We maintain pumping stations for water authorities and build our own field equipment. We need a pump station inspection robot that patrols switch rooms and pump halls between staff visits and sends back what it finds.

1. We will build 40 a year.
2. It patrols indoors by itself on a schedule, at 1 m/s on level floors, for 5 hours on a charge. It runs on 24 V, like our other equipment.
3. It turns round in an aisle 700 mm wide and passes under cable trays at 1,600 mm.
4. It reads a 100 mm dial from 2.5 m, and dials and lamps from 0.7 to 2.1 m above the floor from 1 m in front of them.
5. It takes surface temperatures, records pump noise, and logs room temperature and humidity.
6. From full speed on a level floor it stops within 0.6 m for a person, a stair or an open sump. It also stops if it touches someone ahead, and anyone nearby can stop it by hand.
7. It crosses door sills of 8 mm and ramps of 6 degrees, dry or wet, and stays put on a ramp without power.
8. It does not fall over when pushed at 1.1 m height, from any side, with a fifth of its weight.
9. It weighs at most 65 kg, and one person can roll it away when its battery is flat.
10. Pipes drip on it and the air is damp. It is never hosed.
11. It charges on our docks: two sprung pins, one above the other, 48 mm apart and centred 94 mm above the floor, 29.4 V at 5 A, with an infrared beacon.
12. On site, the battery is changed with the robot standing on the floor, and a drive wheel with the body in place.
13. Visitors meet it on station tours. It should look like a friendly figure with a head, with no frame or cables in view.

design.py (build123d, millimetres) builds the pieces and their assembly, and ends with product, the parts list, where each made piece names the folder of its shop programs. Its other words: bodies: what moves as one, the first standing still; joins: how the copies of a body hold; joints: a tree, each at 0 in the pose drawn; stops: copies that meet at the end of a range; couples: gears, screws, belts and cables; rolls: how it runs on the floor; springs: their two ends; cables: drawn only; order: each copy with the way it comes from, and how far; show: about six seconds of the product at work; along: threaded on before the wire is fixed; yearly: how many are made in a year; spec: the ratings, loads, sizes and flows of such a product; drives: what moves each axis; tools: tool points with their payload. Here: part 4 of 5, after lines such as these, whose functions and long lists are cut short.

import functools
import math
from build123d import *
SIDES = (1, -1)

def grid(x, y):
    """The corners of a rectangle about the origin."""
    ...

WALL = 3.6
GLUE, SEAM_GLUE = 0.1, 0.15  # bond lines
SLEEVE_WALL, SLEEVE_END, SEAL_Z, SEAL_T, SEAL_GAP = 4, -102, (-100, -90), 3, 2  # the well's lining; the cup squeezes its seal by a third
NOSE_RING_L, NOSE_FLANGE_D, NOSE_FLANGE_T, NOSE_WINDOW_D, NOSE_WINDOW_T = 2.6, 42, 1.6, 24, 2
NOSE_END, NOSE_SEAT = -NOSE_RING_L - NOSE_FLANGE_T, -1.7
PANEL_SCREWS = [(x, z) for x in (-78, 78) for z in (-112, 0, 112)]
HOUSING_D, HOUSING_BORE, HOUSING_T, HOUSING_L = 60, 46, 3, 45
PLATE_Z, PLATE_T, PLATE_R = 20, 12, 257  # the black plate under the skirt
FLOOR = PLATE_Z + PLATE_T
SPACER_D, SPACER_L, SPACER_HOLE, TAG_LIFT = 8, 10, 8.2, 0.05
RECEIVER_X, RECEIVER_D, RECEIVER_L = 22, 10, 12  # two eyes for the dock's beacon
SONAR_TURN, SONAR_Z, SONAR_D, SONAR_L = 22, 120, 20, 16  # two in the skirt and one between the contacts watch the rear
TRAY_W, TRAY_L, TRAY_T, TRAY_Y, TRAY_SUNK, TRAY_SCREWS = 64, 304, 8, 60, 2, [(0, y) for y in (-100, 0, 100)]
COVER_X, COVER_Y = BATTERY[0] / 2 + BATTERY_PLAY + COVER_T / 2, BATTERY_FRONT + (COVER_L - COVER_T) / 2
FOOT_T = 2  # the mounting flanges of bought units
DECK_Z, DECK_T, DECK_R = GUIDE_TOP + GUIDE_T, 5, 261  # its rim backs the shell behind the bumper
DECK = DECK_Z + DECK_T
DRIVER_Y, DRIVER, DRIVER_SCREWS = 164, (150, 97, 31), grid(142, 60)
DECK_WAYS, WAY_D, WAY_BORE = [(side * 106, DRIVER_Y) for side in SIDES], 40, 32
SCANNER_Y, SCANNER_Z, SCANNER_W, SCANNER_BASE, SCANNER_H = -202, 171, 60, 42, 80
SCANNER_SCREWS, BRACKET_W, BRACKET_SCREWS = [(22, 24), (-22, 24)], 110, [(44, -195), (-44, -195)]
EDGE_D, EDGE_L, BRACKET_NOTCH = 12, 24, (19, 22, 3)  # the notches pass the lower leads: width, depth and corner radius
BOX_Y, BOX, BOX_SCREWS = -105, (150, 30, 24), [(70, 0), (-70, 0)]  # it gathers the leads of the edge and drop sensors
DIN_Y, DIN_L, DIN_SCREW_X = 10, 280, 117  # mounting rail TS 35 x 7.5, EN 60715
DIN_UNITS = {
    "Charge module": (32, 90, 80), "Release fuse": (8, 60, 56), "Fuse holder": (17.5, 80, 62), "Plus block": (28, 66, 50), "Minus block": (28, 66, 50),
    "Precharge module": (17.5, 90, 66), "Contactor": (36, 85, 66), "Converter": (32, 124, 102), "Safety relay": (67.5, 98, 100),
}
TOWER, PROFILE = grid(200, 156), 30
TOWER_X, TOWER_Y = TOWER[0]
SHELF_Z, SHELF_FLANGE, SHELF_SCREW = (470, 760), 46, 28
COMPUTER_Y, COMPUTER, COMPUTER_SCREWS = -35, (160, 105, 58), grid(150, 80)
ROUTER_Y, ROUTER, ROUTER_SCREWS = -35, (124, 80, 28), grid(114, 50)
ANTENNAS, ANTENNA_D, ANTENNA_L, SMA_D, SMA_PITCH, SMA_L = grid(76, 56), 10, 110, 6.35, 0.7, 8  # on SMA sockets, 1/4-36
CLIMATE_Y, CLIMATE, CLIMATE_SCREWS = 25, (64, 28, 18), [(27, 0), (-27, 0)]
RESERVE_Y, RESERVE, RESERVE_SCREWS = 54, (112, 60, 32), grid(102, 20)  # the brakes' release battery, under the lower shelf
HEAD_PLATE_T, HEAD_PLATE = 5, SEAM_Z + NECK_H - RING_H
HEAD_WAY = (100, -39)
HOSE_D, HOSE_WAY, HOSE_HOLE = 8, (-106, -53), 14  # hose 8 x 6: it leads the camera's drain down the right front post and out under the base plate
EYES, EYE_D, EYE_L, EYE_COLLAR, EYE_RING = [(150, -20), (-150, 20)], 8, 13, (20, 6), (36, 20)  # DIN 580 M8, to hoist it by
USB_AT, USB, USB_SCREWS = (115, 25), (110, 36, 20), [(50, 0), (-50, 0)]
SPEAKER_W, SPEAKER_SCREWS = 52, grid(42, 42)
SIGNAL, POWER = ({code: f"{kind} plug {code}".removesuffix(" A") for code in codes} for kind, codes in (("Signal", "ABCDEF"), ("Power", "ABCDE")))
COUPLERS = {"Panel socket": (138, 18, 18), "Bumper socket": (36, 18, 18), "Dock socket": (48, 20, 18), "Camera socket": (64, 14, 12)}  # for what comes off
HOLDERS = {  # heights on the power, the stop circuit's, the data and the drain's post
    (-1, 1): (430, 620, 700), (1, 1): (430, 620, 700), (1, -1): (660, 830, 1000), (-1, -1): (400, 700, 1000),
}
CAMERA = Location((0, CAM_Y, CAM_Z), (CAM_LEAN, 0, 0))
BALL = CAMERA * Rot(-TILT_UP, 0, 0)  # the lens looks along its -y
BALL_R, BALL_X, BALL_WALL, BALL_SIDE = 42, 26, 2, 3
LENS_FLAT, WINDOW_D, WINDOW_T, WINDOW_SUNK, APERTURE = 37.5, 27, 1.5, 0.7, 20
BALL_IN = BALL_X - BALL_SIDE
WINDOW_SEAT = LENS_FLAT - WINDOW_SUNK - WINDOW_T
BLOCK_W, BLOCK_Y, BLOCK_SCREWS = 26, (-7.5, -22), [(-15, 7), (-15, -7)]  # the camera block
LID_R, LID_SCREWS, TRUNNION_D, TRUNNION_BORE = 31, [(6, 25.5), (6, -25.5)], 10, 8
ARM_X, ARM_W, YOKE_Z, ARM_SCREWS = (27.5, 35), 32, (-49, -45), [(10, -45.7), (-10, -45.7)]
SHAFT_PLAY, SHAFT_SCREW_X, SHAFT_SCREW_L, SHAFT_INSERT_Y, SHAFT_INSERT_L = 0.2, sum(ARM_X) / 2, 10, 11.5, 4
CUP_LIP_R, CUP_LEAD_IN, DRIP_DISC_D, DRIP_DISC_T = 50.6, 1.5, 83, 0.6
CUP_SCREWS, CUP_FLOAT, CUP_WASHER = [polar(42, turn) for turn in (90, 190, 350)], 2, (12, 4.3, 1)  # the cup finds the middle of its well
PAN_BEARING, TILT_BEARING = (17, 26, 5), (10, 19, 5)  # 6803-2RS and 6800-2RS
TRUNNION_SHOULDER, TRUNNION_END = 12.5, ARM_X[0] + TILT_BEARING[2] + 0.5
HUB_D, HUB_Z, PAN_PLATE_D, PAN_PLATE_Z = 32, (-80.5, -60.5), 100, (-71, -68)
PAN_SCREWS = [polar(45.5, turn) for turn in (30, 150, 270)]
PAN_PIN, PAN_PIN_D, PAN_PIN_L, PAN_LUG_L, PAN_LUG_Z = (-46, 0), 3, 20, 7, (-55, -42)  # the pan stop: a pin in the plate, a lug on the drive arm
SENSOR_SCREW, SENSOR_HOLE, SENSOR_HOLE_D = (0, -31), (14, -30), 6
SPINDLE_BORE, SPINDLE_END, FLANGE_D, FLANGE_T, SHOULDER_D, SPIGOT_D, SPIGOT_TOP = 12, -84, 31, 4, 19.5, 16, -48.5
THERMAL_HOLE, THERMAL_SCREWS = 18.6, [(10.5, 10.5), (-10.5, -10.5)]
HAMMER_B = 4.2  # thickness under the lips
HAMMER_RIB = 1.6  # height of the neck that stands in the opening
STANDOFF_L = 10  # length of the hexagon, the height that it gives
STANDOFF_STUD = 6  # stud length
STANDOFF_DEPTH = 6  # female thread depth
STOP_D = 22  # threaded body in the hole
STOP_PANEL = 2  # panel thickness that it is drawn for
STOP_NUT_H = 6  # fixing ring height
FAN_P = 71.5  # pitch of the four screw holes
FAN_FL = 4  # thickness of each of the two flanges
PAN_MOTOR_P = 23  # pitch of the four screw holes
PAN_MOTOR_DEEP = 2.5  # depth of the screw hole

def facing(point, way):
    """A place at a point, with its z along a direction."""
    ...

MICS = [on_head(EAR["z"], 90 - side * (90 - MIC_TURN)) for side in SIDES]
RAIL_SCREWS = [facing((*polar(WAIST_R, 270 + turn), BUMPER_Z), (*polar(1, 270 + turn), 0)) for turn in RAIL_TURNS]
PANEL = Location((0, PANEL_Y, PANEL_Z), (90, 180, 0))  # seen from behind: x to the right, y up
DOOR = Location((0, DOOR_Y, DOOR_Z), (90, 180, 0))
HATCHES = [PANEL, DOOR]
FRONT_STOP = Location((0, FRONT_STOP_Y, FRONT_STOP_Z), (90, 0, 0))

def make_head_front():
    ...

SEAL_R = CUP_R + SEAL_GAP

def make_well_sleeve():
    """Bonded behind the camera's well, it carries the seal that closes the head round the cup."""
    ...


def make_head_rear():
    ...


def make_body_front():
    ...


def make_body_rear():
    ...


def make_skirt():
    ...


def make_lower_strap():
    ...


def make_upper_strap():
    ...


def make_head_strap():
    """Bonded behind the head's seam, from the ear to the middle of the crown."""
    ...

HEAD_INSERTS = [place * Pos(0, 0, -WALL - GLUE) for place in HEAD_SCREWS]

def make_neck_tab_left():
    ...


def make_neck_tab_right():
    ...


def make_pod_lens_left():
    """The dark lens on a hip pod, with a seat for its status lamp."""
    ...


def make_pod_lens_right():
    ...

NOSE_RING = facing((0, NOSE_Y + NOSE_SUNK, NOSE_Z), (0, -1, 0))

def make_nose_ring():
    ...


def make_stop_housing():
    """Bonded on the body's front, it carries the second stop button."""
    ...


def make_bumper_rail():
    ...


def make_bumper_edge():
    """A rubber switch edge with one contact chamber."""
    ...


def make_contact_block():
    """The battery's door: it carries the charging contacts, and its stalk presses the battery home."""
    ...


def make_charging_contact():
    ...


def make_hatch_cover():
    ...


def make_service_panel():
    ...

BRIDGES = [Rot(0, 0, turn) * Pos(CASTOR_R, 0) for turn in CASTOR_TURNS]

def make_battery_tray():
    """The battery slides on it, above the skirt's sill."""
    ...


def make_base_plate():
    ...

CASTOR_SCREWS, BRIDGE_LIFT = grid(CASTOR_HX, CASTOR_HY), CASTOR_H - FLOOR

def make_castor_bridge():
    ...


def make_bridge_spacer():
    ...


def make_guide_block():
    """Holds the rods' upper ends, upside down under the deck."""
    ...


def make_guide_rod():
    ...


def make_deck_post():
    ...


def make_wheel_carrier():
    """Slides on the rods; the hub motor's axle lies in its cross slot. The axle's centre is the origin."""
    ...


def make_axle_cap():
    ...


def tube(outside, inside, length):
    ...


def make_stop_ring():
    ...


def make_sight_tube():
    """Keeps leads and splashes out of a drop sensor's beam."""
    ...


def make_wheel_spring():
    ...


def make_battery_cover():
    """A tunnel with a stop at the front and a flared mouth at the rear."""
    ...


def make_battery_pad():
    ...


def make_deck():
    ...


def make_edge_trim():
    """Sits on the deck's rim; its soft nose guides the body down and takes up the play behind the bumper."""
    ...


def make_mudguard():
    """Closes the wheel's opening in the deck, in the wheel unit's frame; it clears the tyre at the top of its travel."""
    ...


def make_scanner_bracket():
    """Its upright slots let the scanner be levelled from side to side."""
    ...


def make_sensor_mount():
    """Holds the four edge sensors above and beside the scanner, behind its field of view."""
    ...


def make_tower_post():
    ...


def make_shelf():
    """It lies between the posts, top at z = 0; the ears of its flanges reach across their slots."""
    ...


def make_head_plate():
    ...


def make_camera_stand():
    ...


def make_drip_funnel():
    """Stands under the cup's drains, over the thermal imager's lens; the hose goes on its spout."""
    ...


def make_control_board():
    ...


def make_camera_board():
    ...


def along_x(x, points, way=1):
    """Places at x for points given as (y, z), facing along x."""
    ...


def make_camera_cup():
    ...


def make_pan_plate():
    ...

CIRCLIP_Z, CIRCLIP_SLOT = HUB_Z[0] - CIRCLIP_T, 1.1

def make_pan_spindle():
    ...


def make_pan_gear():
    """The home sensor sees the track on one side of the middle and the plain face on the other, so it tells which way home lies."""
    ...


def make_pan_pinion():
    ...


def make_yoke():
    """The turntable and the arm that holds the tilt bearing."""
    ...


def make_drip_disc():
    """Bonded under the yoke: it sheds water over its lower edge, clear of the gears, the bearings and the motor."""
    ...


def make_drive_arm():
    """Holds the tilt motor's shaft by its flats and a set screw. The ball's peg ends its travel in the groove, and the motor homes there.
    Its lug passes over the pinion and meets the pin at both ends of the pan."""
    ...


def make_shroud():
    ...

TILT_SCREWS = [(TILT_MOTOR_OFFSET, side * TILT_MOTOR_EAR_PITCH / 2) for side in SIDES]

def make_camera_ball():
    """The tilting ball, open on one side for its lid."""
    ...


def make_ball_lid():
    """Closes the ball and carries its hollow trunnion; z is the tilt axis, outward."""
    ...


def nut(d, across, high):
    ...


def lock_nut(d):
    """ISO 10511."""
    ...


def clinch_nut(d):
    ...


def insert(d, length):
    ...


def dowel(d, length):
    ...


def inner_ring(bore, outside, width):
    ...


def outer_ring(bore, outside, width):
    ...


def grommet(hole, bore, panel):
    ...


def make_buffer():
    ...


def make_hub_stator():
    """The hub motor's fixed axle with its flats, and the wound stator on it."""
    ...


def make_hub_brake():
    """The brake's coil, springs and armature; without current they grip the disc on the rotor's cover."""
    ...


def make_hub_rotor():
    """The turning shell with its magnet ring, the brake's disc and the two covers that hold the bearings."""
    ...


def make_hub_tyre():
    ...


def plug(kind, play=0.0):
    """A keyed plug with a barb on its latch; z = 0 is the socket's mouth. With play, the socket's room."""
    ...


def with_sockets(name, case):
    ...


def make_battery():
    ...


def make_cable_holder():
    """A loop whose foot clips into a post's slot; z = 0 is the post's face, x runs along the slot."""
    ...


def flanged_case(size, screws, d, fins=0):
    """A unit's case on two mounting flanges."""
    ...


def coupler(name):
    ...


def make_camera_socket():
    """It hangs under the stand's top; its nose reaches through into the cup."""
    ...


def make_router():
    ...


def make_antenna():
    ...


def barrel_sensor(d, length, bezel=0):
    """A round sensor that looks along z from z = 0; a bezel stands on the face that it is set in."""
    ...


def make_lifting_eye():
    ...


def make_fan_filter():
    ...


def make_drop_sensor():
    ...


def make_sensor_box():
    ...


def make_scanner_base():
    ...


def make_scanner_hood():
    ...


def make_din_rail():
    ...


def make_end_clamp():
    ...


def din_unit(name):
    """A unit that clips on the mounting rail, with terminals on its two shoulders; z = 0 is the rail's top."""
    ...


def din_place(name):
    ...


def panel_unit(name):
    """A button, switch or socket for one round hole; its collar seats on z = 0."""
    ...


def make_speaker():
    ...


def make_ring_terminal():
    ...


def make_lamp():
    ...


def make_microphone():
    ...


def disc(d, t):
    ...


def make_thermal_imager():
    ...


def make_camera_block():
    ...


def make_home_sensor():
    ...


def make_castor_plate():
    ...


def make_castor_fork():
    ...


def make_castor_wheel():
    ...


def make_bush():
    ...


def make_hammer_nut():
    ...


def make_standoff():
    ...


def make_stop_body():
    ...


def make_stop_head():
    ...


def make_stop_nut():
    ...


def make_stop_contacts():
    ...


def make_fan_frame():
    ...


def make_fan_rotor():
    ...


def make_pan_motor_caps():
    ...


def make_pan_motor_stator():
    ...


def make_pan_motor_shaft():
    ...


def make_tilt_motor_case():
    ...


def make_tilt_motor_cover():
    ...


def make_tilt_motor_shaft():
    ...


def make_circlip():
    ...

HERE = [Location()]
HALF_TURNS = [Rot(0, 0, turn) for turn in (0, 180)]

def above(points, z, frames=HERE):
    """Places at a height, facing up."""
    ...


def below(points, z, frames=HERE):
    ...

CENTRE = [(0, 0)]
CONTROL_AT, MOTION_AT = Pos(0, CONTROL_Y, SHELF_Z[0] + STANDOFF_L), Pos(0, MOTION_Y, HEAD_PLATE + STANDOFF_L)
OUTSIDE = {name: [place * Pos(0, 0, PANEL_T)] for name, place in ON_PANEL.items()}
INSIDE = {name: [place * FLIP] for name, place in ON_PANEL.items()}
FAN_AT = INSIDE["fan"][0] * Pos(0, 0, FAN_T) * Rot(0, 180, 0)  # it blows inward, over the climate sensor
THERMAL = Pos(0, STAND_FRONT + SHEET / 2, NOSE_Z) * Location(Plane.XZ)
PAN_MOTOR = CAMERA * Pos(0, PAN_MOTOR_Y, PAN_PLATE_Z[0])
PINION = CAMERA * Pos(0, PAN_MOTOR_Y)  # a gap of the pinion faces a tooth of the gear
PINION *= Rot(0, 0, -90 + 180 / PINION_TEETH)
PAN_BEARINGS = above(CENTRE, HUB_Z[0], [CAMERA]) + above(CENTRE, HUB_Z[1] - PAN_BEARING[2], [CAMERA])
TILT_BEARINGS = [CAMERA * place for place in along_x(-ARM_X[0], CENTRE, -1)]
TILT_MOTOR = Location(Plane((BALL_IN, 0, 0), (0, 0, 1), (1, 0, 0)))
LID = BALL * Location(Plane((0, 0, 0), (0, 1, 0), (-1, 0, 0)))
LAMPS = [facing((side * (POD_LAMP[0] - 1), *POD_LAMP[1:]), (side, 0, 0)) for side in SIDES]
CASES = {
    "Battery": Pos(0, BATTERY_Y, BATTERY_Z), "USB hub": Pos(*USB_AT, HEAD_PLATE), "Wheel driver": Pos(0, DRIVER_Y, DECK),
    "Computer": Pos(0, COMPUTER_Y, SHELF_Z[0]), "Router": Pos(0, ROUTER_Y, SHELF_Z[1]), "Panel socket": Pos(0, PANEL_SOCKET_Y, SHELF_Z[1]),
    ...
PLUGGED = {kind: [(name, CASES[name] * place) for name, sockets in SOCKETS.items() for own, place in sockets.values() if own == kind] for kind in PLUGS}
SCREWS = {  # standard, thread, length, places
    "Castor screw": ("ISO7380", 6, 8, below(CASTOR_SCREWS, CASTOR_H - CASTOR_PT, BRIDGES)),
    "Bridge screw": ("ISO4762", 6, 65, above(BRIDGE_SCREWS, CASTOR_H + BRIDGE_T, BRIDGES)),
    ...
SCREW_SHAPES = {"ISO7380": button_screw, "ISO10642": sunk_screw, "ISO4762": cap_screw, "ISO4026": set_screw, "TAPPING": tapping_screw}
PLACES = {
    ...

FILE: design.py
    **{kind: [place for name, place in rows] for kind, rows in PLUGGED.items()},
    "Cable holder": [Location(Plane((a * TOWER_X, b * (TOWER_Y - PROFILE / 2), z), (0, 0, 1), (0, -b, 0))) for (a, b), heights in HOLDERS.items() for z in heights],
    "Lower strap": HALF_TURNS,
    "Upper strap": HALF_TURNS,
    "Head strap": HALF_TURNS,
    "Status lamp": LAMPS,
    **dict.fromkeys(("Stop button body", "Stop button head", "Stop button contacts"), [*OUTSIDE["stop"], FRONT_STOP]),
    "Stop button nut": [*OUTSIDE["stop"], FRONT_STOP * Pos(0, 0, STOP_PANEL - HOUSING_T)],
    "Bumper nut": below(CENTRE, -WALL - 0.05, RAIL_SCREWS),
    "Head insert": HEAD_INSERTS,
    "Panel insert": above(PANEL_SCREWS, 0, HATCHES),
    "Microphone": above(CENTRE, -0.3, MICS),
    "Cup insert": above(PAN_SCREWS, PAN_PLATE_Z[0], [CAMERA]),
    "Pan inner ring": PAN_BEARINGS,
    "Pan outer ring": PAN_BEARINGS,
    "Arm insert": [CAMERA * facing((SHAFT_SCREW_X, -SHAFT_INSERT_Y, 0), (0, -1, 0))],
    "Ball insert": [BALL * place for place in along_x(BALL_IN, TILT_SCREWS, -1)],
    "Fan nut": above(grid(FAN_P, FAN_P), FAN_FL, INSIDE["fan"]),
    "Speaker nut": above(SPEAKER_SCREWS, FOOT_T, INSIDE["speaker"]),
}


def fit(name, shape):
    return [place * shape for place in PLACES[name]]


def screws(name):
    standard, d, length, places = SCREWS[name]
    return fit(name, SCREW_SHAPES[standard](d, length))


if __name__ == "__main__":
    assembly = Compound(children=[
        Pos(0, 0, PLATE_Z) * make_base_plate(),  # Base plate-1
        *fit("Castor bridge", make_castor_bridge()),  # Castor bridge
        *fit("Bridge spacer", make_bridge_spacer()),  # Bridge spacer
        *fit("Castor plate", make_castor_plate()),  # Castor plate
        *fit("Castor fork", make_castor_fork()),  # Castor fork
        *fit("Castor wheel", make_castor_wheel()),  # Castor wheel
        *screws("Castor screw"),  # Castor screw
        *screws("Bridge screw"),  # Bridge screw
        Location() * make_skirt(),  # Skirt-1
        *screws("Skirt screw"),  # Skirt screw
        Location() * make_contact_block(),  # Contact block-1
        *fit("Charging contact", make_charging_contact()),  # Charging contact
        *screws("Contact screw"),  # Contact screw
        *fit("Contact spacer", tube(SPACER_D, 5.3, SPACER_L)),  # Contact spacer
        *fit("Ring terminal", make_ring_terminal()),  # Ring terminal
        *fit("Contact nut", lock_nut(5)),  # Contact nut
        *fit("Dock receiver", barrel_sensor(RECEIVER_D, RECEIVER_L)),  # Dock receiver
        *fit("Skirt insert", insert(4, 4)),  # Skirt insert
        *screws("Block screw"),  # Block screw
        *fit("Sonar", barrel_sensor(SONAR_D, SONAR_L, 1.5)),  # Sonar
        *fit("Guide block", make_guide_block()),  # Guide block
        *fit("Guide rod", make_guide_rod()),  # Guide rod
        *screws("Rod screw"),  # Rod screw
        *screws("Rod foot screw"),  # Rod foot screw
        *fit("Stop ring", make_stop_ring()),  # Stop ring
        *fit("Wheel spring", make_wheel_spring()),  # Wheel spring
        *fit("Buffer", make_buffer()),  # Buffer
        *fit("Wheel carrier", make_wheel_carrier()),  # Wheel carrier
        *fit("Upper bush", make_bush()),  # Upper bush
        *fit("Lower bush", make_bush()),  # Lower bush
        *fit("Axle cap", make_axle_cap()),  # Axle cap
        *screws("Cap screw"),  # Cap screw
        *fit("Hub stator", make_hub_stator()),  # Hub stator
        *fit("Hub brake", make_hub_brake()),  # Hub brake
        *fit("Hub rotor", make_hub_rotor()),  # Hub rotor
        *fit("Hub tyre", make_hub_tyre()),  # Hub tyre
        *screws("Base screw"),  # Base screw
        CASES["Battery"] * make_battery(),  # Battery-1
        *fit("Battery pad", make_battery_pad()),  # Battery pad
        Pos(0, TRAY_Y, FLOOR) * make_battery_tray(),  # Battery tray-1
        *screws("Tray screw"),  # Tray screw
        Pos(0, COVER_Y, FLOOR) * make_battery_cover(),  # Battery cover-1
        *screws("Cover screw"),  # Cover screw
        *fit("Drop sensor", make_drop_sensor()),  # Drop sensor
        *screws("Drop sensor screw"),  # Drop sensor screw
        *fit("Sight tube", make_sight_tube()),  # Sight tube
        Pos(0, BOX_Y, DECK) * make_sensor_box(),  # Sensor box-1
        *screws("Box screw"),  # Box screw
        *fit("Deck post", make_deck_post()),  # Deck post
        Pos(0, 0, DECK_Z) * make_deck(),  # Deck-1
        *screws("Deck screw"),  # Deck screw
        *fit("Deck grommet", grommet(WAY_D, WAY_BORE, DECK_T)),  # Deck grommet
        *fit("Hose grommet", grommet(HOSE_HOLE, HOSE_D, DECK_T)),  # Hose grommet
        *fit("Edge trim", make_edge_trim()),  # Edge trim
        *fit("Mudguard", make_mudguard()),  # Mudguard
        *screws("Mudguard screw"),  # Mudguard screw
        Pos(0, DIN_Y, DECK) * make_din_rail(),  # Mounting rail-1
        *screws("Rail screw"),  # Rail screw
        *fit("End clamp", make_end_clamp()),  # End clamp
        Pos(din_place("Charge module")) * din_unit("Charge module"),  # Charge module-1
        Pos(din_place("Release fuse")) * din_unit("Release fuse"),  # Release fuse-1
        Pos(din_place("Fuse holder")) * din_unit("Fuse holder"),  # Fuse holder-1
        Pos(din_place("Plus block")) * din_unit("Plus block"),  # Plus block-1
        Pos(din_place("Minus block")) * din_unit("Minus block"),  # Minus block-1
        Pos(din_place("Precharge module")) * din_unit("Precharge module"),  # Precharge module-1
        Pos(din_place("Contactor")) * din_unit("Contactor"),  # Contactor-1
        Pos(din_place("Converter")) * din_unit("Converter"),  # Converter-1
        Pos(din_place("Safety relay")) * din_unit("Safety relay"),  # Safety relay-1
        CASES["Wheel driver"] * with_sockets("Wheel driver", flanged_case(DRIVER, DRIVER_SCREWS, 4)),  # Wheel driver-1
        *screws("Driver screw"),  # Driver screw
        Location() * make_scanner_bracket(),  # Scanner bracket-1
        *screws("Bracket screw"),  # Bracket screw
        Pos(0, SCANNER_Y, SCANNER_Z) * make_scanner_base(),  # Scanner base-1
        Pos(0, SCANNER_Y, SCANNER_Z) * make_scanner_hood(),  # Scanner hood-1
        *screws("Scanner screw"),  # Scanner screw
        Location() * make_sensor_mount(),  # Sensor mount-1
        *fit("Mount insert", insert(3, 6)),  # Mount insert
        *screws("Mount screw"),  # Mount screw
        *fit("Edge sensor", barrel_sensor(EDGE_D, EDGE_L)),  # Edge sensor
        *fit("Tower post", make_tower_post()),  # Tower post
        *screws("Tower screw"),  # Tower screw
        *fit("Hammer nut", make_hammer_nut()),  # Hammer nut
        *fit("Shelf", make_shelf()),  # Shelf
        *fit("Shelf nut", clinch_nut(4)),  # Shelf nut
        *screws("Shelf screw"),  # Shelf screw
        CASES["Computer"] * with_sockets("Computer", flanged_case(COMPUTER, COMPUTER_SCREWS, 4, fins=13)),  # Computer-1
        *screws("Computer screw"),  # Computer screw
        CASES["Router"] * make_router(),  # Router-1
        *fit("Antenna", make_antenna()),  # Antenna
        *screws("Router screw"),  # Router screw
        Pos(0, CLIMATE_Y, SHELF_Z[1]) * flanged_case(CLIMATE, CLIMATE_SCREWS, 3),  # Climate sensor-1
        *screws("Climate screw"),  # Climate screw
        CASES["Release battery"] * flanged_case(RESERVE, RESERVE_SCREWS, 3),  # Release battery-1
        *screws("Release battery screw"),  # Release battery screw
        CASES["Panel socket"] * coupler("Panel socket"),  # Panel socket-1
        CASES["Bumper socket"] * coupler("Bumper socket"),  # Bumper socket-1
        CASES["Dock socket"] * coupler("Dock socket"),  # Dock socket-1
        CASES["Camera socket"] * make_camera_socket(),  # Camera socket-1
        *screws("Socket screw"),  # Socket screw
        *fit("Signal plug", plug("Signal plug")),  # Signal plug
        *fit("Signal plug B", plug("Signal plug B")),  # Signal plug B
        *fit("Signal plug C", plug("Signal plug C")),  # Signal plug C
        *fit("Signal plug D", plug("Signal plug D")),  # Signal plug D
        *fit("Signal plug E", plug("Signal plug E")),  # Signal plug E
        *fit("Signal plug F", plug("Signal plug F")),  # Signal plug F
        *fit("Power plug", plug("Power plug")),  # Power plug
        *fit("Power plug B", plug("Power plug B")),  # Power plug B
        *fit("Power plug C", plug("Power plug C")),  # Power plug C
        *fit("Power plug D", plug("Power plug D")),  # Power plug D
        *fit("Power plug E", plug("Power plug E")),  # Power plug E
        *fit("Cable holder", make_cable_holder()),  # Cable holder
        *fit("Standoff", make_standoff()),  # Standoff
        CONTROL_AT * make_control_board(),  # Control board-1
        MOTION_AT * make_camera_board(),  # Camera board-1
        *screws("Board screw"),  # Board screw
        Pos(0, 0, HEAD_PLATE - HEAD_PLATE_T) * make_head_plate(),  # Head plate-1
        Pos(*HEAD_WAY, HEAD_PLATE - HEAD_PLATE_T) * grommet(WAY_D, WAY_BORE, HEAD_PLATE_T),  # Head grommet-1
        *fit("Lifting eye", make_lifting_eye()),  # Lifting eye
        *fit("Eye nut", nut(EYE_D, 13, 6.8)),  # Eye nut
        Location() * make_body_front(),  # Body front-1
        Location() * make_body_rear(),  # Body rear-1
        *fit("Lower strap", make_lower_strap()),  # Lower strap
        *fit("Upper strap", make_upper_strap()),  # Upper strap
        Location() * make_neck_tab_left(),  # Neck tab left-1
        Location() * make_neck_tab_right(),  # Neck tab right-1
        *screws("Neck screw"),  # Neck screw
        *fit("Head insert", insert(4, 8)),  # Head insert
        *fit("Panel insert", insert(4, 4)),  # Panel insert
        Location() * make_pod_lens_left(),  # Pod lens left-1
        Location() * make_pod_lens_right(),  # Pod lens right-1
        *fit("Status lamp", make_lamp()),  # Status lamp
        Location() * make_bumper_rail(),  # Bumper rail-1
        Location() * make_bumper_edge(),  # Bumper edge-1
        *screws("Bumper screw"),  # Bumper screw
        *fit("Bumper nut", lock_nut(3)),  # Bumper nut
        PANEL * make_service_panel(),  # Service panel-1
        DOOR * make_hatch_cover(),  # Hatch cover-1
        *screws("Panel screw"),  # Panel screw
        Location() * make_stop_housing(),  # Stop housing-1
        *fit("Stop button body", make_stop_body()),  # Stop button body
        *fit("Stop button head", make_stop_head()),  # Stop button head
        *fit("Stop button nut", make_stop_nut()),  # Stop button nut
        *fit("Stop button contacts", make_stop_contacts()),  # Stop button contacts

        OUTSIDE["reset"][0] * panel_unit("reset"),  # Reset button-1
        INSIDE["reset"][0] * nut(22, 25, 3),  # Reset button nut-1
        OUTSIDE["release"][0] * panel_unit("release"),  # Release button-1
        INSIDE["release"][0] * nut(22, 25, 3),  # Release button nut-1
        OUTSIDE["main"][0] * panel_unit("main"),  # Main switch-1
        INSIDE["main"][0] * nut(22, 27, 4),  # Main switch nut-1
        OUTSIDE["charge"][0] * panel_unit("charge"),  # Charging socket-1
        INSIDE["charge"][0] * nut(16, 19, 3),  # Charging socket nut-1
        FAN_AT * make_fan_frame(),  # Fan frame-1
        FAN_AT * make_fan_rotor(),  # Fan rotor-1
        OUTSIDE["fan"][0] * make_fan_filter(),  # Fan filter-1
        *screws("Fan screw"),  # Fan screw
        *fit("Fan nut", lock_nut(4)),  # Fan nut
        INSIDE["speaker"][0] * make_speaker(),  # Speaker-1
        *screws("Speaker screw"),  # Speaker screw
        *fit("Speaker nut", lock_nut(3)),  # Speaker nut
        Location() * make_camera_stand(),  # Camera stand-1
        *fit("Stand nut", clinch_nut(4)),  # Stand nut
        *screws("Stand screw"),  # Stand screw
        Location() * make_drip_funnel(),  # Drip funnel-1
        *screws("Funnel screw"),  # Funnel screw
        CASES["USB hub"] * with_sockets("USB hub", flanged_case(USB, USB_SCREWS, 3)),  # USB hub-1
        *screws("USB hub screw"),  # USB hub screw
        THERMAL * make_thermal_imager(),  # Thermal imager-1
        *screws("Imager screw"),  # Imager screw
        Location() * make_head_front(),  # Head front-1
        Location() * make_head_rear(),  # Head rear-1
        *fit("Head strap", make_head_strap()),  # Head strap
        Location() * make_well_sleeve(),  # Well sleeve-1
        CAMERA * Pos(0, 0, SEAL_Z[0]) * tube(2 * SEAL_R, 2 * (SEAL_R - SEAL_T), SEAL_Z[1] - SEAL_Z[0]),  # Well seal-1
        *screws("Head screw"),  # Head screw
        NOSE_RING * make_nose_ring(),  # Nose ring-1
        NOSE_RING * Pos(0, 0, NOSE_SEAT - NOSE_WINDOW_T) * disc(NOSE_WINDOW_D, NOSE_WINDOW_T),  # Nose window-1
        *fit("Microphone", make_microphone()),  # Microphone
        CAMERA * make_camera_cup(),  # Camera cup-1
        *fit("Cup washer", tube(*CUP_WASHER)),  # Cup washer
        *screws("Cup screw"),  # Cup screw
        *fit("Cup insert", insert(3, 6)),  # Cup insert
        CAMERA * make_pan_plate(),  # Pan plate-1
        CAMERA * Pos(*PAN_PIN, PAN_PLATE_Z[0]) * dowel(PAN_PIN_D, PAN_PIN_L),  # Pan stop pin-1
        *screws("Pan plate screw"),  # Pan plate screw
        PAN_MOTOR * make_pan_motor_caps(),  # Pan motor caps-1
        PAN_MOTOR * make_pan_motor_stator(),  # Pan motor stator-1
        PAN_MOTOR * make_pan_motor_shaft(),  # Pan motor shaft-1
        *screws("Pan motor screw"),  # Pan motor screw
        PINION * make_pan_pinion(),  # Pan pinion-1
        *screws("Pinion screw"),  # Pinion screw
        CAMERA * Pos(0, 0, PAN_PLATE_Z[1]) * make_home_sensor(),  # Home sensor-1
        *screws("Home sensor screw"),  # Home sensor screw
        CAMERA * Pos(*SENSOR_HOLE, PAN_PLATE_Z[0]) * grommet(SENSOR_HOLE_D, 4, PAN_PLATE_Z[1] - PAN_PLATE_Z[0]),  # Sensor grommet-1
        *fit("Pan inner ring", inner_ring(*PAN_BEARING)),  # Pan inner ring
        *fit("Pan outer ring", outer_ring(*PAN_BEARING)),  # Pan outer ring
        CAMERA * make_pan_spindle(),  # Pan spindle-1
        CAMERA * Pos(0, 0, SPINDLE_END) * tube(SPINDLE_BORE - GLUE, SPINDLE_BORE - 1, SPIGOT_TOP - SPINDLE_END),  # Spindle sleeve-1
        CAMERA * Pos(0, 0, CIRCLIP_Z) * make_circlip(),  # Circlip-1
        CAMERA * make_pan_gear(),  # Pan gear-1
        CAMERA * make_yoke(),  # Yoke-1
        CAMERA * Pos(0, 0, YOKE_Z[0] - DRIP_DISC_T) * make_drip_disc(),  # Drip disc-1
        *screws("Gear screw"),  # Gear screw
        CAMERA * make_drive_arm(),  # Drive arm-1
        *screws("Arm screw"),  # Arm screw
        *fit("Arm insert", insert(3, SHAFT_INSERT_L)),  # Arm insert
        *screws("Shaft screw"),  # Shaft screw
        CAMERA * make_shroud(),  # Shroud-1
        *screws("Shroud screw"),  # Shroud screw
        TILT_BEARINGS[0] * inner_ring(*TILT_BEARING),  # Tilt inner ring-1
        TILT_BEARINGS[0] * outer_ring(*TILT_BEARING),  # Tilt outer ring-1
        BALL * make_camera_ball(),  # Camera ball-1
        LID * make_ball_lid(),  # Ball lid-1
        LID * Pos(0, 0, BALL_IN) * tube(TRUNNION_BORE - GLUE, TRUNNION_BORE - 1, TRUNNION_END - BALL_IN),  # Trunnion sleeve-1
        *screws("Lid screw"),  # Lid screw
        BALL * TILT_MOTOR * make_tilt_motor_case(),  # Tilt motor case-1
        BALL * TILT_MOTOR * make_tilt_motor_cover(),  # Tilt motor cover-1
        CAMERA * TILT_MOTOR * make_tilt_motor_shaft(),  # Tilt motor shaft-1
        *screws("Tilt motor screw"),  # Tilt motor screw
        *fit("Ball insert", insert(3, BALL_SIDE)),  # Ball insert
        BALL * make_camera_block(),  # Camera block-1
        *screws("Camera screw"),  # Camera screw
        BALL * facing((0, -WINDOW_SEAT, 0), (0, -1, 0)) * disc(WINDOW_D, WINDOW_T),  # Camera window-1
    ])


def each(*names):
    """All copies of these pieces."""
    return [f"{name}-{k + 1}" for name in names for k in range(len(PLACES.get(name, HERE)))]


def share(k, parts, *names):
    """The k-th of so many equal shares of the copies of these pieces."""
    return [copy for name in names for n in [len(PLACES[name]) // parts] for copy in each(name)[k * n : (k + 1) * n]]


def spot(place, *point):
    return [round(v, 3) for v in (place * Pos(*point or (0, 0, 0))).position]


def way(place, *vector):
    return [round(v, 5) for v in Plane(place).from_local_coords(vector or (0, 0, 1)) - place.position]


UP, DOWN, LEFT, RIGHT, FRONT, REAR = [0, 0, 1], [0, 0, -1], [1, 0, 0], [-1, 0, 0], [0, -1, 0], [0, 1, 0]
PAN_AXIS = way(CAMERA)
BACK_AXIS = way(CAMERA, 0, 0, -1)
WHEEL_SIDES = ("left", "right")


def put(copies, source=None, travel=40):
    return {"put": copies, **({"from": source, "travel": travel} if source else {})}


def driven(name, copies=None, travel=40):
    """Steps that bring copies in along their own axes."""
    ways = {}
    for copy, place in zip(each(name), PLACES[name]):
        if copy in (copies or [copy]):
            ways.setdefault(tuple(way(place)), []).append(copy)
    return [put(some, list(source), travel) for source, some in ways.items()]


def group(name, steps, source, travel):
    return [{"group": name, "steps": steps}, put([f"@{name}"], source, travel)]


def castor_steps(k):
    steps = [put(share(k, 4, "Castor bridge")), put(share(k, 4, "Castor plate", "Castor fork", "Castor wheel"), DOWN, 80)]
    steps += [{"put": [copy], "path": [[0, 0, -9], way(BRIDGES[k], 4 * x, 0, 0)]} for copy, (x, y) in zip(share(k, 4, "Castor screw"), CASTOR_SCREWS)]
    return [put(share(k, 4, "Bridge spacer"), UP, 60), *group(f"castor {k + 1}", steps, UP, 160), put(share(k, 4, "Bridge screw"), UP, 80)]


def suspension_steps(k):
    own = lambda *names: share(k, 2, *names)
    carrier = [put(own("Wheel carrier")), put(own("Upper bush"), UP), put(own("Lower bush"), DOWN)]
    return [
        put(own("Guide rod"), UP, 60), put(own("Rod foot screw"), DOWN), put(own("Stop ring"), UP, 130),
        *group(f"{WHEEL_SIDES[k]} carrier", carrier, UP, 170), put(own("Wheel spring"), UP, 70),
        *group(f"{WHEEL_SIDES[k]} top block", [put(own("Guide block")), put(own("Buffer"), DOWN)], UP, 70), put(own("Rod screw"), UP),
    ]


def wheel_steps(k):
    """From below, with the frame hanging on its eyes. A wheel is changed the same way, with the robot on blocks and the lower hatch open for its plug."""
    own = lambda *names: share(k, 2, *names)
    return [put(own("Hub stator", "Hub brake", "Hub rotor", "Hub tyre"), DOWN, 170), put(own("Axle cap"), DOWN, 70), put(own("Cap screw"), DOWN, 80)]


def socket_steps(name):
    k, source = list(COUPLERS).index(name), way(CASES[name])
    return [put(each(name), source, 20), put(share(k, len(COUPLERS), "Socket screw"), source, 20)]


def shelf_steps(k, *fittings):
    return [
        put(share(k, 2, "Hammer nut"), UP, 700),
        *group(f"shelf {k + 1}", [put(share(k, 2, "Shelf")), put(share(k, 2, "Shelf nut"), DOWN), *fittings], UP, 720),
        *driven("Shelf screw", share(k, 2, "Shelf screw")),
    ]


def board_steps(k, name):
    return [put(share(k, 2, "Standoff"), UP), put(each(name), UP, 80), put(share(k, 2, "Board screw"), UP, 80)]


def screwed_down(name, screw, travel=60):
    return [put(each(name), UP, travel), put(each(screw), UP, travel)]


def panel_steps(name, nut_name):
    return [put(each(name), REAR, 70), put(each(nut_name), FRONT, 70)]


def inward(*copies, down=0):
    """A piece on each side, brought in from the middle of a shell, through its open side."""
    return [{"put": [copy], "path": [[-side * 12, 0, -down], [0, -60, 0]]} for copy, side in zip(copies, SIDES)]


def plugged(name, *further):
    """Steps that put a unit's plugs in; further is their way, where they can't come straight at the socket."""
    plugs = [(copy, place) for kind, rows in PLUGGED.items() for copy, (own, place) in zip(each(kind), rows) if own == name]
    return [{"put": [copy], "path": [way(place, 0, 0, 14), *further]} for copy, place in plugs]


def lamp_steps(k):
    steps = [put(each(f"Pod lens {WHEEL_SIDES[k]}")), put(share(k, 2, "Status lamp"), way(LAMPS[1 - k]))]
    return group(f"{WHEEL_SIDES[k]} lamp", steps, way(LAMPS[k]), 80)


def tab_steps(k):
    name = f"Neck tab {WHEEL_SIDES[k]}"
    steps = [put(each(name)), *driven("Head insert", share(k, 2, "Head insert"))]
    between = sum((Vector(way(place, 0, 0, -4)) for place in HEAD_INSERTS[2 * k : 2 * k + 2]), Vector())
    return [{"group": name, "steps": steps}, {"put": [f"@{name}"], "path": [spot(Pos(between)), [0, 0, 40]]}]


SKIRT_STEPS = [put(each("Skirt")), *driven("Skirt insert"), *driven("Sonar", each("Sonar")[:2])]
BLOCK_STEPS = [
    put(each("Contact block")),
    *[step for name in ("Contact spacer", "Charging contact", "Contact screw", "Dock receiver") for step in driven(name)],
    *driven("Sonar", each("Sonar")[2:]),
    *[step for name in ("Ring terminal", "Contact nut") for step in driven(name, travel=70)],
    put(each("Battery pad")[:1], FRONT),
]
MOUNT_STEPS = [put(each("Sensor mount")), *driven("Mount insert"), *driven("Edge sensor", travel=30)]
SCANNER_STEPS = [
    put(each("Scanner bracket")),
    put(each("Scanner base", "Scanner hood"), UP, 100),
    *driven("Scanner screw"),
    *group("edge sensors", MOUNT_STEPS, UP, 40),
    *driven("Mount screw"),
]
DECK_STEPS = [
    put(each("Deck")),
    put(each("Deck grommet") + share(0, 2, "Hose grommet"), UP),
    put(each("Sight tube"), DOWN),
    *[put([copy], way(place, 1, 0, 0)) for copy, place in zip(each("Edge trim"), PLACES["Edge trim"])],
    *socket_steps("Dock socket"),
    put(each("Mounting rail"), UP),
    put(each("Rail screw"), UP),
    *[put(each(name), RIGHT, 380) for name in list(DIN_UNITS)[::-1]],
    *[put([copy], side, 180) for copy, side in zip(each("End clamp"), (LEFT, RIGHT))],
    *screwed_down("Wheel driver", "Driver screw", 120),
    *screwed_down("Drop sensor", "Drop sensor screw"),
    *screwed_down("Sensor box", "Box screw"),
    *screwed_down("Mudguard", "Mudguard screw"),
    *group("scanner", SCANNER_STEPS, UP, 120),
    {"put": each("Bracket screw"), "path": [[0, 0, 20], [0, -80, 0]]},
    put(each("Tower post"), UP, 120),
    put(share(0, 2, "Tower screw"), DOWN),
    put(each("Cable holder"), UP, 700),
]
# Body and head are bonded bare; their seams are filled and sanded and each is painted as one, before anything is fitted to it.
BODY_SHELL = [put(each("Body rear")), *inward(*each("Lower strap")), *inward(*each("Upper strap")), *tab_steps(0), *tab_steps(1), put(each("Body front"), FRONT, 200)]
BODY_SHELL += [put(each("Stop housing"), FRONT, 60)]
HEAD_SHELL = [put(each("Head rear")), *inward(*each("Head strap"), down=20), put(each("Head front"), FRONT, 80)]
BODY_STEPS = [
    *BODY_SHELL,
    put(each("Panel insert"), REAR),
    *lamp_steps(0),
    *lamp_steps(1),
    put(each("Bumper rail"), FRONT, 220),
    *driven("Bumper screw"),
    *driven("Bumper nut"),
    put(each("Bumper edge"), FRONT, 230),
    put(share(1, 2, "Stop button body", "Stop button head"), FRONT),
    put(share(1, 2, "Stop button nut"), REAR, 60),
    put(share(1, 2, "Stop button contacts"), REAR, 60),
]
HEAD_STEPS = [
    *HEAD_SHELL,
    {"group": "well", "steps": [put(each("Well sleeve")), put(each("Well seal"), BACK_AXIS)]},
    {"put": ["@well"], "path": [way(CAMERA, 0, 0, -60), [0, 0, -240]]},
    *driven("Microphone"),
    {"group": "nose", "steps": [put(each("Nose ring")), put(each("Nose window"), REAR)]},
    {"put": ["@nose"], "path": [[0, 60, 0], [0, 0, -120]]},
]
BALL_STEPS = [
    put(each("Camera ball")),
    *driven("Ball insert", travel=60),
    put(each("Camera window"), way(BALL, 0, -1, 0)),
    {"put": each("Camera block"), "path": [way(BALL, 0, 8, 0), [-60, 0, 0]]},
    *driven("Camera screw"),
    put(each("Tilt motor case", "Tilt motor cover", "Tilt motor shaft"), RIGHT, 70),
    *driven("Tilt motor screw", travel=60),
    put(each("Ball lid"), RIGHT),
    put(each("Trunnion sleeve"), RIGHT),
    *driven("Lid screw"),
]
PAN_STEPS = [
    put(each("Pan plate")),
    put(each("Pan stop pin"), PAN_AXIS),
    put(each("Sensor grommet"), PAN_AXIS),
    put(share(0, 2, "Pan inner ring", "Pan outer ring"), BACK_AXIS),
    # The spindle is pressed into one bearing at a time, each with its inner ring on a tubular anvil.
    *group("spindle", [put(each("Pan spindle")), put(share(1, 2, "Pan inner ring", "Pan outer ring"), BACK_AXIS)], PAN_AXIS, 50),
    put(each("Spindle sleeve"), PAN_AXIS, 50),
    put(each("Circlip"), BACK_AXIS),
    put(each("Pan motor caps", "Pan motor stator", "Pan motor shaft"), BACK_AXIS, 50),
    *driven("Pan motor screw"),
    put(each("Pan pinion"), PAN_AXIS),
    *driven("Pinion screw", travel=60),
    put(each("Home sensor"), PAN_AXIS),
    *driven("Home sensor screw"),
    put(each("Pan gear"), PAN_AXIS),
    *group("yoke", [put(each("Yoke")), put(each("Drip disc"), BACK_AXIS), put(each("Tilt inner ring", "Tilt outer ring"), LEFT, 70)], PAN_AXIS, 40),
    *driven("Gear screw", travel=80),
    *group("ball", BALL_STEPS, LEFT, 110),
    *group("drive arm", [put(each("Drive arm")), *driven("Arm insert")], LEFT, 40),
    *driven("Arm screw"),
    *driven("Shaft screw"),
]
PANEL_STEPS = [
    put(each("Service panel")),
    put(share(0, 2, "Stop button body", "Stop button head"), REAR),
    put(share(0, 2, "Stop button nut"), FRONT),
    put(share(0, 2, "Stop button contacts"), FRONT),
    *[step for name in ("Reset button", "Release button", "Main switch", "Charging socket") for step in panel_steps(name, f"{name} nut")],
    put(each("Fan frame", "Fan rotor"), FRONT, 70),
    *[{"put": [copy], "path": [[0, -8, 0], way(INSIDE["fan"][0], 0, y, 0), [0, -50, 0]]} for copy, (x, y) in zip(each("Fan nut"), grid(24, 24))],
    put(each("Fan filter"), REAR, 60),
    put(each("Fan screw"), REAR, 80),
    put(each("Speaker"), FRONT, 70),
    put(each("Speaker screw"), REAR, 60),
    put(each("Speaker nut"), FRONT, 60),
]
STAND_STEPS = [
    put(each("Camera stand")), *driven("Stand nut", travel=10), *socket_steps("Camera socket"), put(each("Thermal imager"), REAR, 45), *driven("Imager screw"),
    put(each("Drip funnel"), FRONT), *driven("Funnel screw"),
]
HEAD_PLATE_STEPS = [put(each("Head plate")), put(each("Head grommet") + share(1, 2, "Hose grommet"), UP), *driven("Lifting eye"), *driven("Eye nut")]
ORDER = [
    put(each("Base plate")),
    *[step for k in range(4) for step in castor_steps(k)],
    *[step for k in range(2) for step in suspension_steps(k)],
    put(each("Deck post"), UP, 150),
    put(each("Base screw"), DOWN),
    *screwed_down("Battery tray", "Tray screw", 150),
    *group("battery cover", [put(each("Battery cover")), put(each("Battery pad")[1:], DOWN, 100)], UP, 150),
    put(each("Cover screw"), UP, 150),
    *group("skirt", SKIRT_STEPS, UP, 150),
    put(each("Skirt screw"), UP, 150),
    *group("deck", DECK_STEPS, UP, 140),
    put(each("Deck screw"), UP),
    *shelf_steps(
        0, put(each("Release battery"), DOWN, 60), put(each("Release battery screw"), DOWN, 60),
        *screwed_down("Computer", "Computer screw", 80), *board_steps(0, "Control board"), *socket_steps("Bumper socket"),
    ),
    *shelf_steps(
        1, *screwed_down("Router", "Router screw"), *screwed_down("Climate sensor", "Climate screw"), *socket_steps("Panel socket"), *driven("Antenna"),
    ),
    *group("head plate", HEAD_PLATE_STEPS, UP, 40),
    put(share(1, 2, "Tower screw"), UP),
    *[step for k in range(2) for step in wheel_steps(k)],
    *plugged("Wheel driver", [0, 0, 50], [0, 180, 0]),
    *plugged("Computer"),
    *plugged("Router"),
    *group("body", BODY_STEPS, UP, 1000),
    put(each("Neck screw"), UP),
    *plugged("Bumper socket"),  # through the lower hatch
    *board_steps(1, "Camera board"),
    *screwed_down("USB hub", "USB hub screw"),
    *plugged("USB hub"),  # the microphones' leads are over 600 long: the head lifts 400 before they are taut, and clears the stand at 190
    *group("stand", STAND_STEPS, UP, 60),
    put(each("Stand screw"), UP, 20),
    *group("head", HEAD_STEPS, UP, 220),
    *driven("Head screw"),
    *group("cup", [put(each("Camera cup")), *driven("Cup insert", travel=60)], PAN_AXIS, 160),
    *driven("Cup washer", travel=160),
    *driven("Cup screw", travel=160),
    *plugged("Camera socket"),  # in the open cup, with the pan and tilt unit held beside it
    *group("pan and tilt", PAN_STEPS, PAN_AXIS, 160),
    *driven("Pan plate screw", travel=130),
    put(each("Shroud"), PAN_AXIS, 90),
    *driven("Shroud screw", travel=60),
    *plugged("Panel socket"),  # through the upper hatch, with the panel held off
    *group("service panel", PANEL_STEPS, REAR, 120),
    put(each("Hatch cover"), REAR, 100),
    *driven("Panel screw", travel=100),
    put(each("Battery"), REAR, 380),  # with the robot standing on the floor
    *plugged("Battery"),
    *plugged("Dock socket", [0, 0, -40], [0, 90, 0]),
    *group("contact block", BLOCK_STEPS, REAR, 100),
    *driven("Block screw"),
]

WHITE, BLACK, BLACK_PRINT = "#f2f2f2 paint", "#161618 paint", "#161618 plastic"
MADE = {  # material, finish
    **dict.fromkeys(("Head front", "Head rear", "Body front", "Body rear", "Skirt"), ("ABS", WHITE)),
    **dict.fromkeys(("Lower strap", "Upper strap", "Head strap", "Neck tab left", "Neck tab right"), ("PA12", "white plastic")),
    **dict.fromkeys(("Contact block", "Yoke", "Drive arm", "Mudguard", "Sensor mount"), ("PA12", BLACK_PRINT)),
    **dict.fromkeys(("Shroud", "Camera ball", "Well sleeve", "Drip funnel"), ("PA12", BLACK)),
    **dict.fromkeys(("Camera cup", "Stop housing"), ("PA12", WHITE)),
    **dict.fromkeys(("Pod lens left", "Pod lens right"), ("resin", "#1c1830 plastic")),
    **dict.fromkeys(("Pan plate", "Deck post", "Guide block", "Wheel carrier"), ("aluminium 6061-T6", "aluminium")),
    "Nose ring": ("aluminium 6061-T6", "#8c8c90 anodised aluminium"),
    "Ball lid": ("aluminium 6061-T6", BLACK),
    "Pan spindle": ("stainless steel 303", "stainless steel"),
    "Guide rod": ("hardened shaft steel", "chrome"),
    "Drip disc": ("stainless steel 304", "stainless steel"),
    "Sight tube": ("aluminium 6063-T6", "#161618 anodised aluminium"),
    "Bridge spacer": ("free-cutting steel 11SMnPb30", "zinc steel"),
    "Pan gear": ("acetal (POM)", "white plastic"),
    "Pan pinion": ("brass C360", "brass"),
    "Base plate": ("mild steel S235", BLACK),
    **dict.fromkeys(("Axle cap", "Castor bridge"), ("mild steel S235", "zinc steel")),
    "Battery tray": ("acetal (POM)", "black plastic"),
    "Battery cover": ("steel DC01", "zinc steel"),
    "Battery pad": ("foam", "black foam"),
    "Stop ring": ("rubber NBR", "black rubber"),
    **dict.fromkeys(("Deck", "Scanner bracket"), ("aluminium 5052-H32", BLACK)),
    **dict.fromkeys(("Shelf", "Head plate", "Camera stand"), ("aluminium 5052-H32", "aluminium")),
    **dict.fromkeys(("Service panel", "Hatch cover"), ("aluminium 5052-H32", WHITE)),
    "Charging contact": ("copper", "nickel"),
    "Tower post": ("aluminium 6063-T6", "aluminium"),
    "Bumper rail": ("aluminium 6063-T6", BLACK),
    "Wheel spring": ("spring steel", "steel"),
    **dict.fromkeys(("Control board", "Camera board"), ("FR4", "green plastic")),
}


def thread(male, d, pitch, start, end):
    return {"male": male, "d": d, "pitch": pitch, "from": list(start), "to": list(end)}


def unit(name, material, finish, grams, *threads):
    return {"bought": name, "material": material, "finish": finish, "grams": grams, **({"threads": list(threads)} if threads else {})}


def panel_pair(piece, name, d, pitch, grams):
    return {
        piece: unit(name, "PA6", "black plastic", grams, thread(True, d, pitch, (0, 0, -0.5), (0, 0, -12))),
        f"{piece} nut": unit(name, "brass", "nickel", 3, thread(False, d, pitch, (0, 0, 0), (0, 0, 3))),
    }


HUB_MOTOR = "hub servo motor 170 x 48, 24 V 150 W, 5 N m, with Hall sensors, a 1024-line encoder and a spring-applied brake 4 N m, 24 V 8 W"
CASTOR = "swivel castor, top plate 60 x 60, 63 x 22 rubber, 50 kg"
SCANNER = "2D safety laser scanner 60 x 60 x 80, 270 degrees, 10 m, 24 V 4 W, supply 17 to 30 V, Ethernet, two OSSD outputs, two complementary field input pairs, 70 ms"
STOP = "emergency stop button 22 mm, 40 mm head, twist release, 2 NC"
FAN = "axial fan 80 x 80 x 25, 12 V 2 W, 64 m3/h"
PAN_STEPPER = "NEMA stepper motor 11, 28 x 32, round shaft 5, 0.06 N m"
TILT_STEPPER = "small geared stepper 12 V, 1:64, can 28 mm, shaft 5 mm"
BOUGHT = {
    **{name: {"bought": f"{standard} {'M' * (standard != 'TAPPING')}{d}x{length}"} for name, (standard, d, length, places) in SCREWS.items()},
    **{name: {"bought": "ISO10511 M3"} for name in ("Bumper nut", "Speaker nut")},
    "Fan nut": {"bought": "ISO10511 M4"},
    "Contact nut": {"bought": "ISO7040 M5"},
    **{name: {"bought": "CLINCH M4"} for name in ("Shelf nut", "Stand nut")},
    "Contact spacer": unit("brass spacer 8 x 5.3 x 10", "brass", "nickel", 2.4),
    "Pan stop pin": {"bought": f"ISO2338 {PAN_PIN_D}x{PAN_PIN_L}"},
    "Eye nut": {"bought": f"ISO4032 M{EYE_D}"},
    "Lifting eye": unit("eye bolt DIN580 M8, 140 kg, steel C15E, zinc-plated", "steel", "zinc steel", 47, thread(True, EYE_D, 1.25, (0, 0, -EYE_L), (0, 0, 0))),
    "Cup washer": unit("large washer ISO7093 M4, 12 x 1", "steel", "zinc steel", 0.8),
    "Head insert": {"bought": "INSERT M4x8"},
    **{name: {"bought": "INSERT M4x4"} for name in ("Panel insert", "Skirt insert")},
    **{name: {"bought": "INSERT M3x6"} for name in ("Cup insert", "Mount insert")},
    "Arm insert": {"bought": f"INSERT M3x{SHAFT_INSERT_L}"},
    "Ball insert": {"bought": "INSERT M3x3"},
    "Status lamp": {"bought": "LED 5"},
    **{f"Pan {ring} ring": {"bought": "BEARING 6803"} for ring in ("inner", "outer")},
    **{f"Tilt {ring} ring": {"bought": "BEARING 6800"} for ring in ("inner", "outer")},
    "Circlip": unit("shaft circlip DIN 471 17 x 1, groove 16.2 x 1.1", "spring steel", "blackened steel", 0.8) | {"flexible": True},
    **dict.fromkeys(("Upper bush", "Lower bush"), unit("flanged dry-running polymer bush 12 D11 x 18 x 12, flange 24 x 3", "PA6", "dark grey plastic", 2.6)),
    "Hammer nut": unit("hammer nut for profile 30, slot 8, M5, steel", "steel", "zinc steel", 3.6, thread(False, 5, 0.8, (0, 0, HAMMER_RIB), (0, 0, -HAMMER_B))),
    "Standoff": unit(
        "male-female hexagon standoff M3 x 10 + 6, 5.5 across flats, brass", "brass", "brass", 2.2,
        thread(True, 3, 0.5, (0, 0, -0.75), (0, 0, -STANDOFF_STUD)),
        thread(False, 3, 0.5, (0, 0, STANDOFF_L), (0, 0, STANDOFF_L - STANDOFF_DEPTH)),
    ),
    "Buffer": unit("rubber buffer 25 x 30 with stud M6 x 10", "rubber", "black rubber", 24, thread(True, 6, 1, (0, 0, 0), (0, 0, 10))),
    **dict.fromkeys(("Deck grommet", "Head grommet"), unit("rubber grommet for a 40 mm hole, 40 x 32, 5 mm panel", "rubber", "black rubber", 6)),
    "Hose grommet": unit("rubber grommet for a 14 mm hole, 14 x 8, 5 mm panel", "rubber", "black rubber", 1),
    "Well seal": unit("self-adhesive closed-cell EPDM sponge strip 10 x 3, 385 long", "foam", "black foam", 2),
    "Edge trim": unit("self-adhesive edge trim with a sponge nose, for a 5 mm plate, 240 long", "rubber EPDM", "black rubber", 16),
    "Sensor grommet": unit("rubber grommet for a 6 mm hole, 6 x 4, 3 mm panel", "rubber", "black rubber", 0.2),
    "Spindle sleeve": unit("nylon cable sleeve 12 x 11", "PA6", "white plastic", 0.7),
    "Trunnion sleeve": unit("nylon cable sleeve 8 x 7", "PA6", "white plastic", 0.1),
    **{name: unit(f"sealed latching plug 12 x 9, key code {code}, up to 8 snap-in crimp contacts, 5 A, IP67", "PA6", "light grey plastic", 2) for code, name in SIGNAL.items()},
    **{name: unit(f"latching plug 20 x 12, key code {code}, 30 A, with signal contacts", "PA6", "yellow plastic", 6) for code, name in POWER.items()},
    "Panel socket": unit("flanged socket strip for two power and three signal plugs, keyed apart, 30 A", "PA6", "black plastic", 48),
    "Bumper socket": unit("flanged socket for a signal plug, 5 A", "PA6", "black plastic", 8),
    "Dock socket": unit("flanged socket for a power plug, 30 A", "PA6", "black plastic", 14),
    "Camera socket": unit("sealed panel socket strip for three signal plugs, keyed apart, 5 A, IP67", "PA6", "black plastic", 14),
    "Cable holder": unit("clip-in cable holder for profile slot 8", "PA6", "black plastic", 2),
    "Ring terminal": unit("ring terminal M5 for 2.5 mm2", "copper", "tin", 1.5),
    "Castor plate": unit(CASTOR, "steel", "zinc steel", 86),
    "Castor fork": unit(CASTOR, "steel", "zinc steel", 110),
    "Castor wheel": unit(CASTOR, "rubber", "grey rubber", 58),
    "Hub stator": unit(HUB_MOTOR, "steel", "steel", 1600),
    "Hub brake": unit(HUB_MOTOR, "steel", "steel", 460),
    "Hub rotor": unit(HUB_MOTOR, "steel", "black paint", 1300),
    "Hub tyre": unit(HUB_MOTOR, "rubber", "black rubber", 420),
    "Battery": unit("lithium-ion battery pack 25.9 V 20.8 Ah, 30 A, with protection board, thermistor and RS-485 gauge", "ABS", "#2a4f9c plastic", 3900),
    "Drop sensor": unit("laser floor distance sensor, 50 to 400 mm, PNP output, on while it sees the floor, 24 V 0.3 W", "ABS", "black plastic", 20),
    "Edge sensor": unit("laser time-of-flight distance sensor 12 x 24, 2 m, 10 ms, PNP window output, on while it sees the floor, 24 V 0.3 W", "ABS", "black plastic", 6),
    "Sensor box": unit("passive distribution box for 12 sensors, M8 ports, with a trunk cable, 24 V", "PA6", "black plastic", 140),
    "Sonar": unit("ultrasonic distance sensor 20 x 16, 0.03 to 2 m, 60 degrees, RS-485, 12 V 0.2 W", "ABS", "white plastic", 10),
    "Dock receiver": unit("infrared beacon receiver 10 x 12, 38 kHz, open-collector output, 5 V", "PC", "#1c1830 plastic", 2),
    "Charge module": unit("rail diode module 12 to 36 V, two inputs, each with a 7.5 A fuse and a voltage-present contact", "PA6", "light grey plastic", 190),
    "Mounting rail": unit("mounting rail TS 35 x 7.5, EN 60715, 280 long", "steel", "zinc steel", 93),
    "End clamp": unit("spring end clamp for mounting rail TS 35, 6 wide", "PA6", "light grey plastic", 4),
    "Fuse holder": unit("rail fuse holder with a 25 A DC fuse 10 x 38", "PA6", "light grey plastic", 70),
    "Release fuse": unit("rail fuse terminal with a 2 A fuse 5 x 20", "PA6", "light grey plastic", 16),
    "Precharge module": unit("rail precharge module 24 V, relay and 22 ohm 10 W resistor, with a charged contact", "PA6", "light grey plastic", 80),
    "Plus block": unit("rail distribution block, 40 A, with a mini blade fuse in each output, red", "PA6", "red plastic", 80),
    "Minus block": unit("rail distribution block, 8 ways, 40 A, blue", "PA6", "blue plastic", 80),
    "Contactor": unit("rail DC contactor 24 V 3 W, wide-range coil, 2 NO and a mirror contact, 25 A", "PA6", "light grey plastic", 230),
    "Converter": unit("rail DC-DC converter 24 V to 12 V, 10 A, input 18 to 36, fused outputs", "aluminium", "aluminium", 510),
    "Safety relay": unit(
        "configurable two-channel safety relay 24 V 6 W, supply 19 to 30 V, 24 inputs, switch edge input, speed monitor for two encoders, 10 safe outputs",
        "PA6", "yellow plastic", 400,
    ),
    "Wheel driver": unit(
        "two-channel hub servo driver 24 V, 15 A rated, 30 A peak, CAN, logic supply, quick stop, two-channel safe torque off, encoder loop-through, "
        "two brake outputs with a release input",
        "aluminium", "black paint", 450,
    ),
    "Scanner base": unit(SCANNER, "aluminium", "#48484a paint", 190, *[
        thread(False, 3, 0.5, (x, SCANNER_W / 2, z), (x, SCANNER_W / 2 - 7, z))
        for x, z in SCANNER_SCREWS
    ]),
    "Scanner hood": unit(SCANNER, "PC", "#08080a plastic", 60),
    "Computer": unit("fanless industrial computer 12 V 25 W, with RS-232 port and audio amplifier", "aluminium", "dark grey paint", 1300),
    "Router": unit("industrial Wi-Fi and 4G router with 4 Ethernet ports and 4 SMA sockets, 12 V 5 W", "steel", "dark grey paint", 340, *[
        thread(True, SMA_D, SMA_PITCH, (x, y, ROUTER[2]), (x, y, ROUTER[2] + SMA_L))
        for x, y in ANTENNAS
    ]),
    "Antenna": unit(
        "rod antenna for Wi-Fi and 4G, 0.7 to 6 GHz, SMA, 110 long", "ABS", "black plastic", 12, thread(False, SMA_D, SMA_PITCH, (0, 0, 0), (0, 0, SMA_L + 1)),
    ),
    "USB hub": unit("flanged USB hub 5 V with two microphone inputs", "aluminium", "dark grey paint", 110),
    "Climate sensor": unit("temperature and humidity transmitter, RS-485, 12 V 0.2 W", "ABS", "white plastic", 35),
    "Release battery": unit("back-up battery 24 V 1 A, lithium-ion 0.8 Ah, with charger and protection board, input 18 to 30 V", "ABS", "black plastic", 350),
    "Bumper edge": unit("safety switch edge 16 x 8, 700 long, self-adhesive", "rubber EPDM", "#5c6068 rubber", 85),
    "Stop button body": unit(STOP, "PA6", "yellow plastic", 14, thread(True, STOP_D, 1.5, (0, 0, -13), (0, 0, -0.5))),
    "Stop button head": unit(STOP, "PA6", "red plastic", 14),
    "Stop button nut": unit(STOP, "PA6", "black plastic", 4, thread(False, STOP_D, 1.5, (0, 0, -STOP_PANEL - STOP_NUT_H), (0, 0, -STOP_PANEL))),
    "Stop button contacts": unit(STOP, "PA6", "black plastic", 28),
    **panel_pair("Reset button", "panel push button 22 mm, 1 NO", 22, 1, 25),
    **panel_pair("Release button", "panel push button 22 mm, momentary, 1 NO, 24 V DC 2 A", 22, 1, 25),
    **panel_pair("Main switch", "battery switch 22 mm, 48 V 50 A", 22, 1, 45),
    **panel_pair("Charging socket", "circular socket GX16, 4 pins, 7 A", 16, 1, 10),
    "Fan frame": unit(FAN, "PBT-GF30", "black plastic", 44),
    "Fan rotor": unit(FAN, "PBT-GF30", "black plastic", 30),
    "Fan filter": unit("fan dust filter 80, fine washable gauze in a frame", "PA6", "black plastic", 14),
    "Speaker": unit("loudspeaker 52 mm, 4 ohm 10 W", "steel", "black paint", 110),
    "Microphone": unit("electret microphone 9.7 x 4.5", "aluminium", "black felt", 0.7),
    "Thermal imager": unit(
        "thermal imager core 28 x 28, 256 x 192, USB 5 V 0.6 W", "aluminium", "black paint", 45,
        *[thread(False, 3, 0.5, (x, y, 0), (x, y, -7)) for x, y in THERMAL_SCREWS],
    ),
    "Nose window": unit("germanium window 24 x 2", "glass", "#101014 plastic", 4.8),
    "Camera window": unit("glass window 27 x 1.5", "glass", "#1b1e24 plastic", 2.1),
    "Camera block": unit(
        "camera block 26 x 26, 3840 x 2160, with a 40 degree autofocus lens, USB 5 V 1.5 W", "aluminium", "black paint", 28,
        *[thread(False, 3, 0.5, (BLOCK_W / 2, y, z), (BLOCK_W / 2 - 9, y, z)) for y, z in BLOCK_SCREWS],
    ),
    "Home sensor": unit("potted reflective photo sensor, 5 V", "PC", "black plastic", 1),
    "Pan motor caps": unit(PAN_STEPPER, "aluminium", "aluminium", 19, *[
        thread(False, 2.5, 0.45, (x, y, 0), (x, y, -PAN_MOTOR_DEEP))
        for x, y in grid(PAN_MOTOR_P, PAN_MOTOR_P)
    ]),
    "Pan motor stator": unit(PAN_STEPPER, "steel", "black paint", 87),
    "Pan motor shaft": unit(PAN_STEPPER, "steel", "steel", 3.5),
    "Tilt motor case": unit(TILT_STEPPER, "steel", "zinc steel", 38),
    "Tilt motor cover": unit(TILT_STEPPER, "ABS", "blue plastic", 1),
    "Tilt motor shaft": unit(TILT_STEPPER, "brass", "brass", 2),
}

BODIES = {
    "frame": each("Base plate"),
    **{
        f"{side} carrier": share(k, 2, "Wheel carrier", "Upper bush", "Lower bush", "Axle cap", "Cap screw", "Hub stator", "Hub brake")
        for k, side in enumerate(WHEEL_SIDES)
    },
    **{f"{side} wheel": share(k, 2, "Hub rotor", "Hub tyre") for k, side in enumerate(WHEEL_SIDES)},
    **{f"castor {part} {k + 1}": share(k, 4, f"Castor {part}") for part in ("fork", "wheel") for k in range(4)},
    "pan rotor": each("Pan motor shaft", "Pan pinion", "Pinion screw"),
    "yoke": each(
        "Yoke", "Drip disc", "Pan spindle", "Spindle sleeve", "Pan inner ring", "Circlip", "Pan gear", "Gear screw", "Drive arm", "Arm screw",
        "Arm insert", "Shaft screw", "Shroud", "Shroud screw", "Tilt outer ring", "Tilt motor shaft",
    ),
    "ball": each(
        "Camera ball", "Ball lid", "Trunnion sleeve", "Lid screw", "Tilt inner ring", "Tilt motor case", "Tilt motor cover",
        "Tilt motor screw", "Ball insert", "Camera block", "Camera screw", "Camera window",
    ),
    "fan rotor": each("Fan rotor"),
    "stop head": share(0, 2, "Stop button head"),
    "front stop head": share(1, 2, "Stop button head"),
}


def joint(name, kind, on, moves, at, axis, **more):
    return {"name": name, "type": kind, "on": on, "moves": moves, "at": at, "axis": axis, **more}
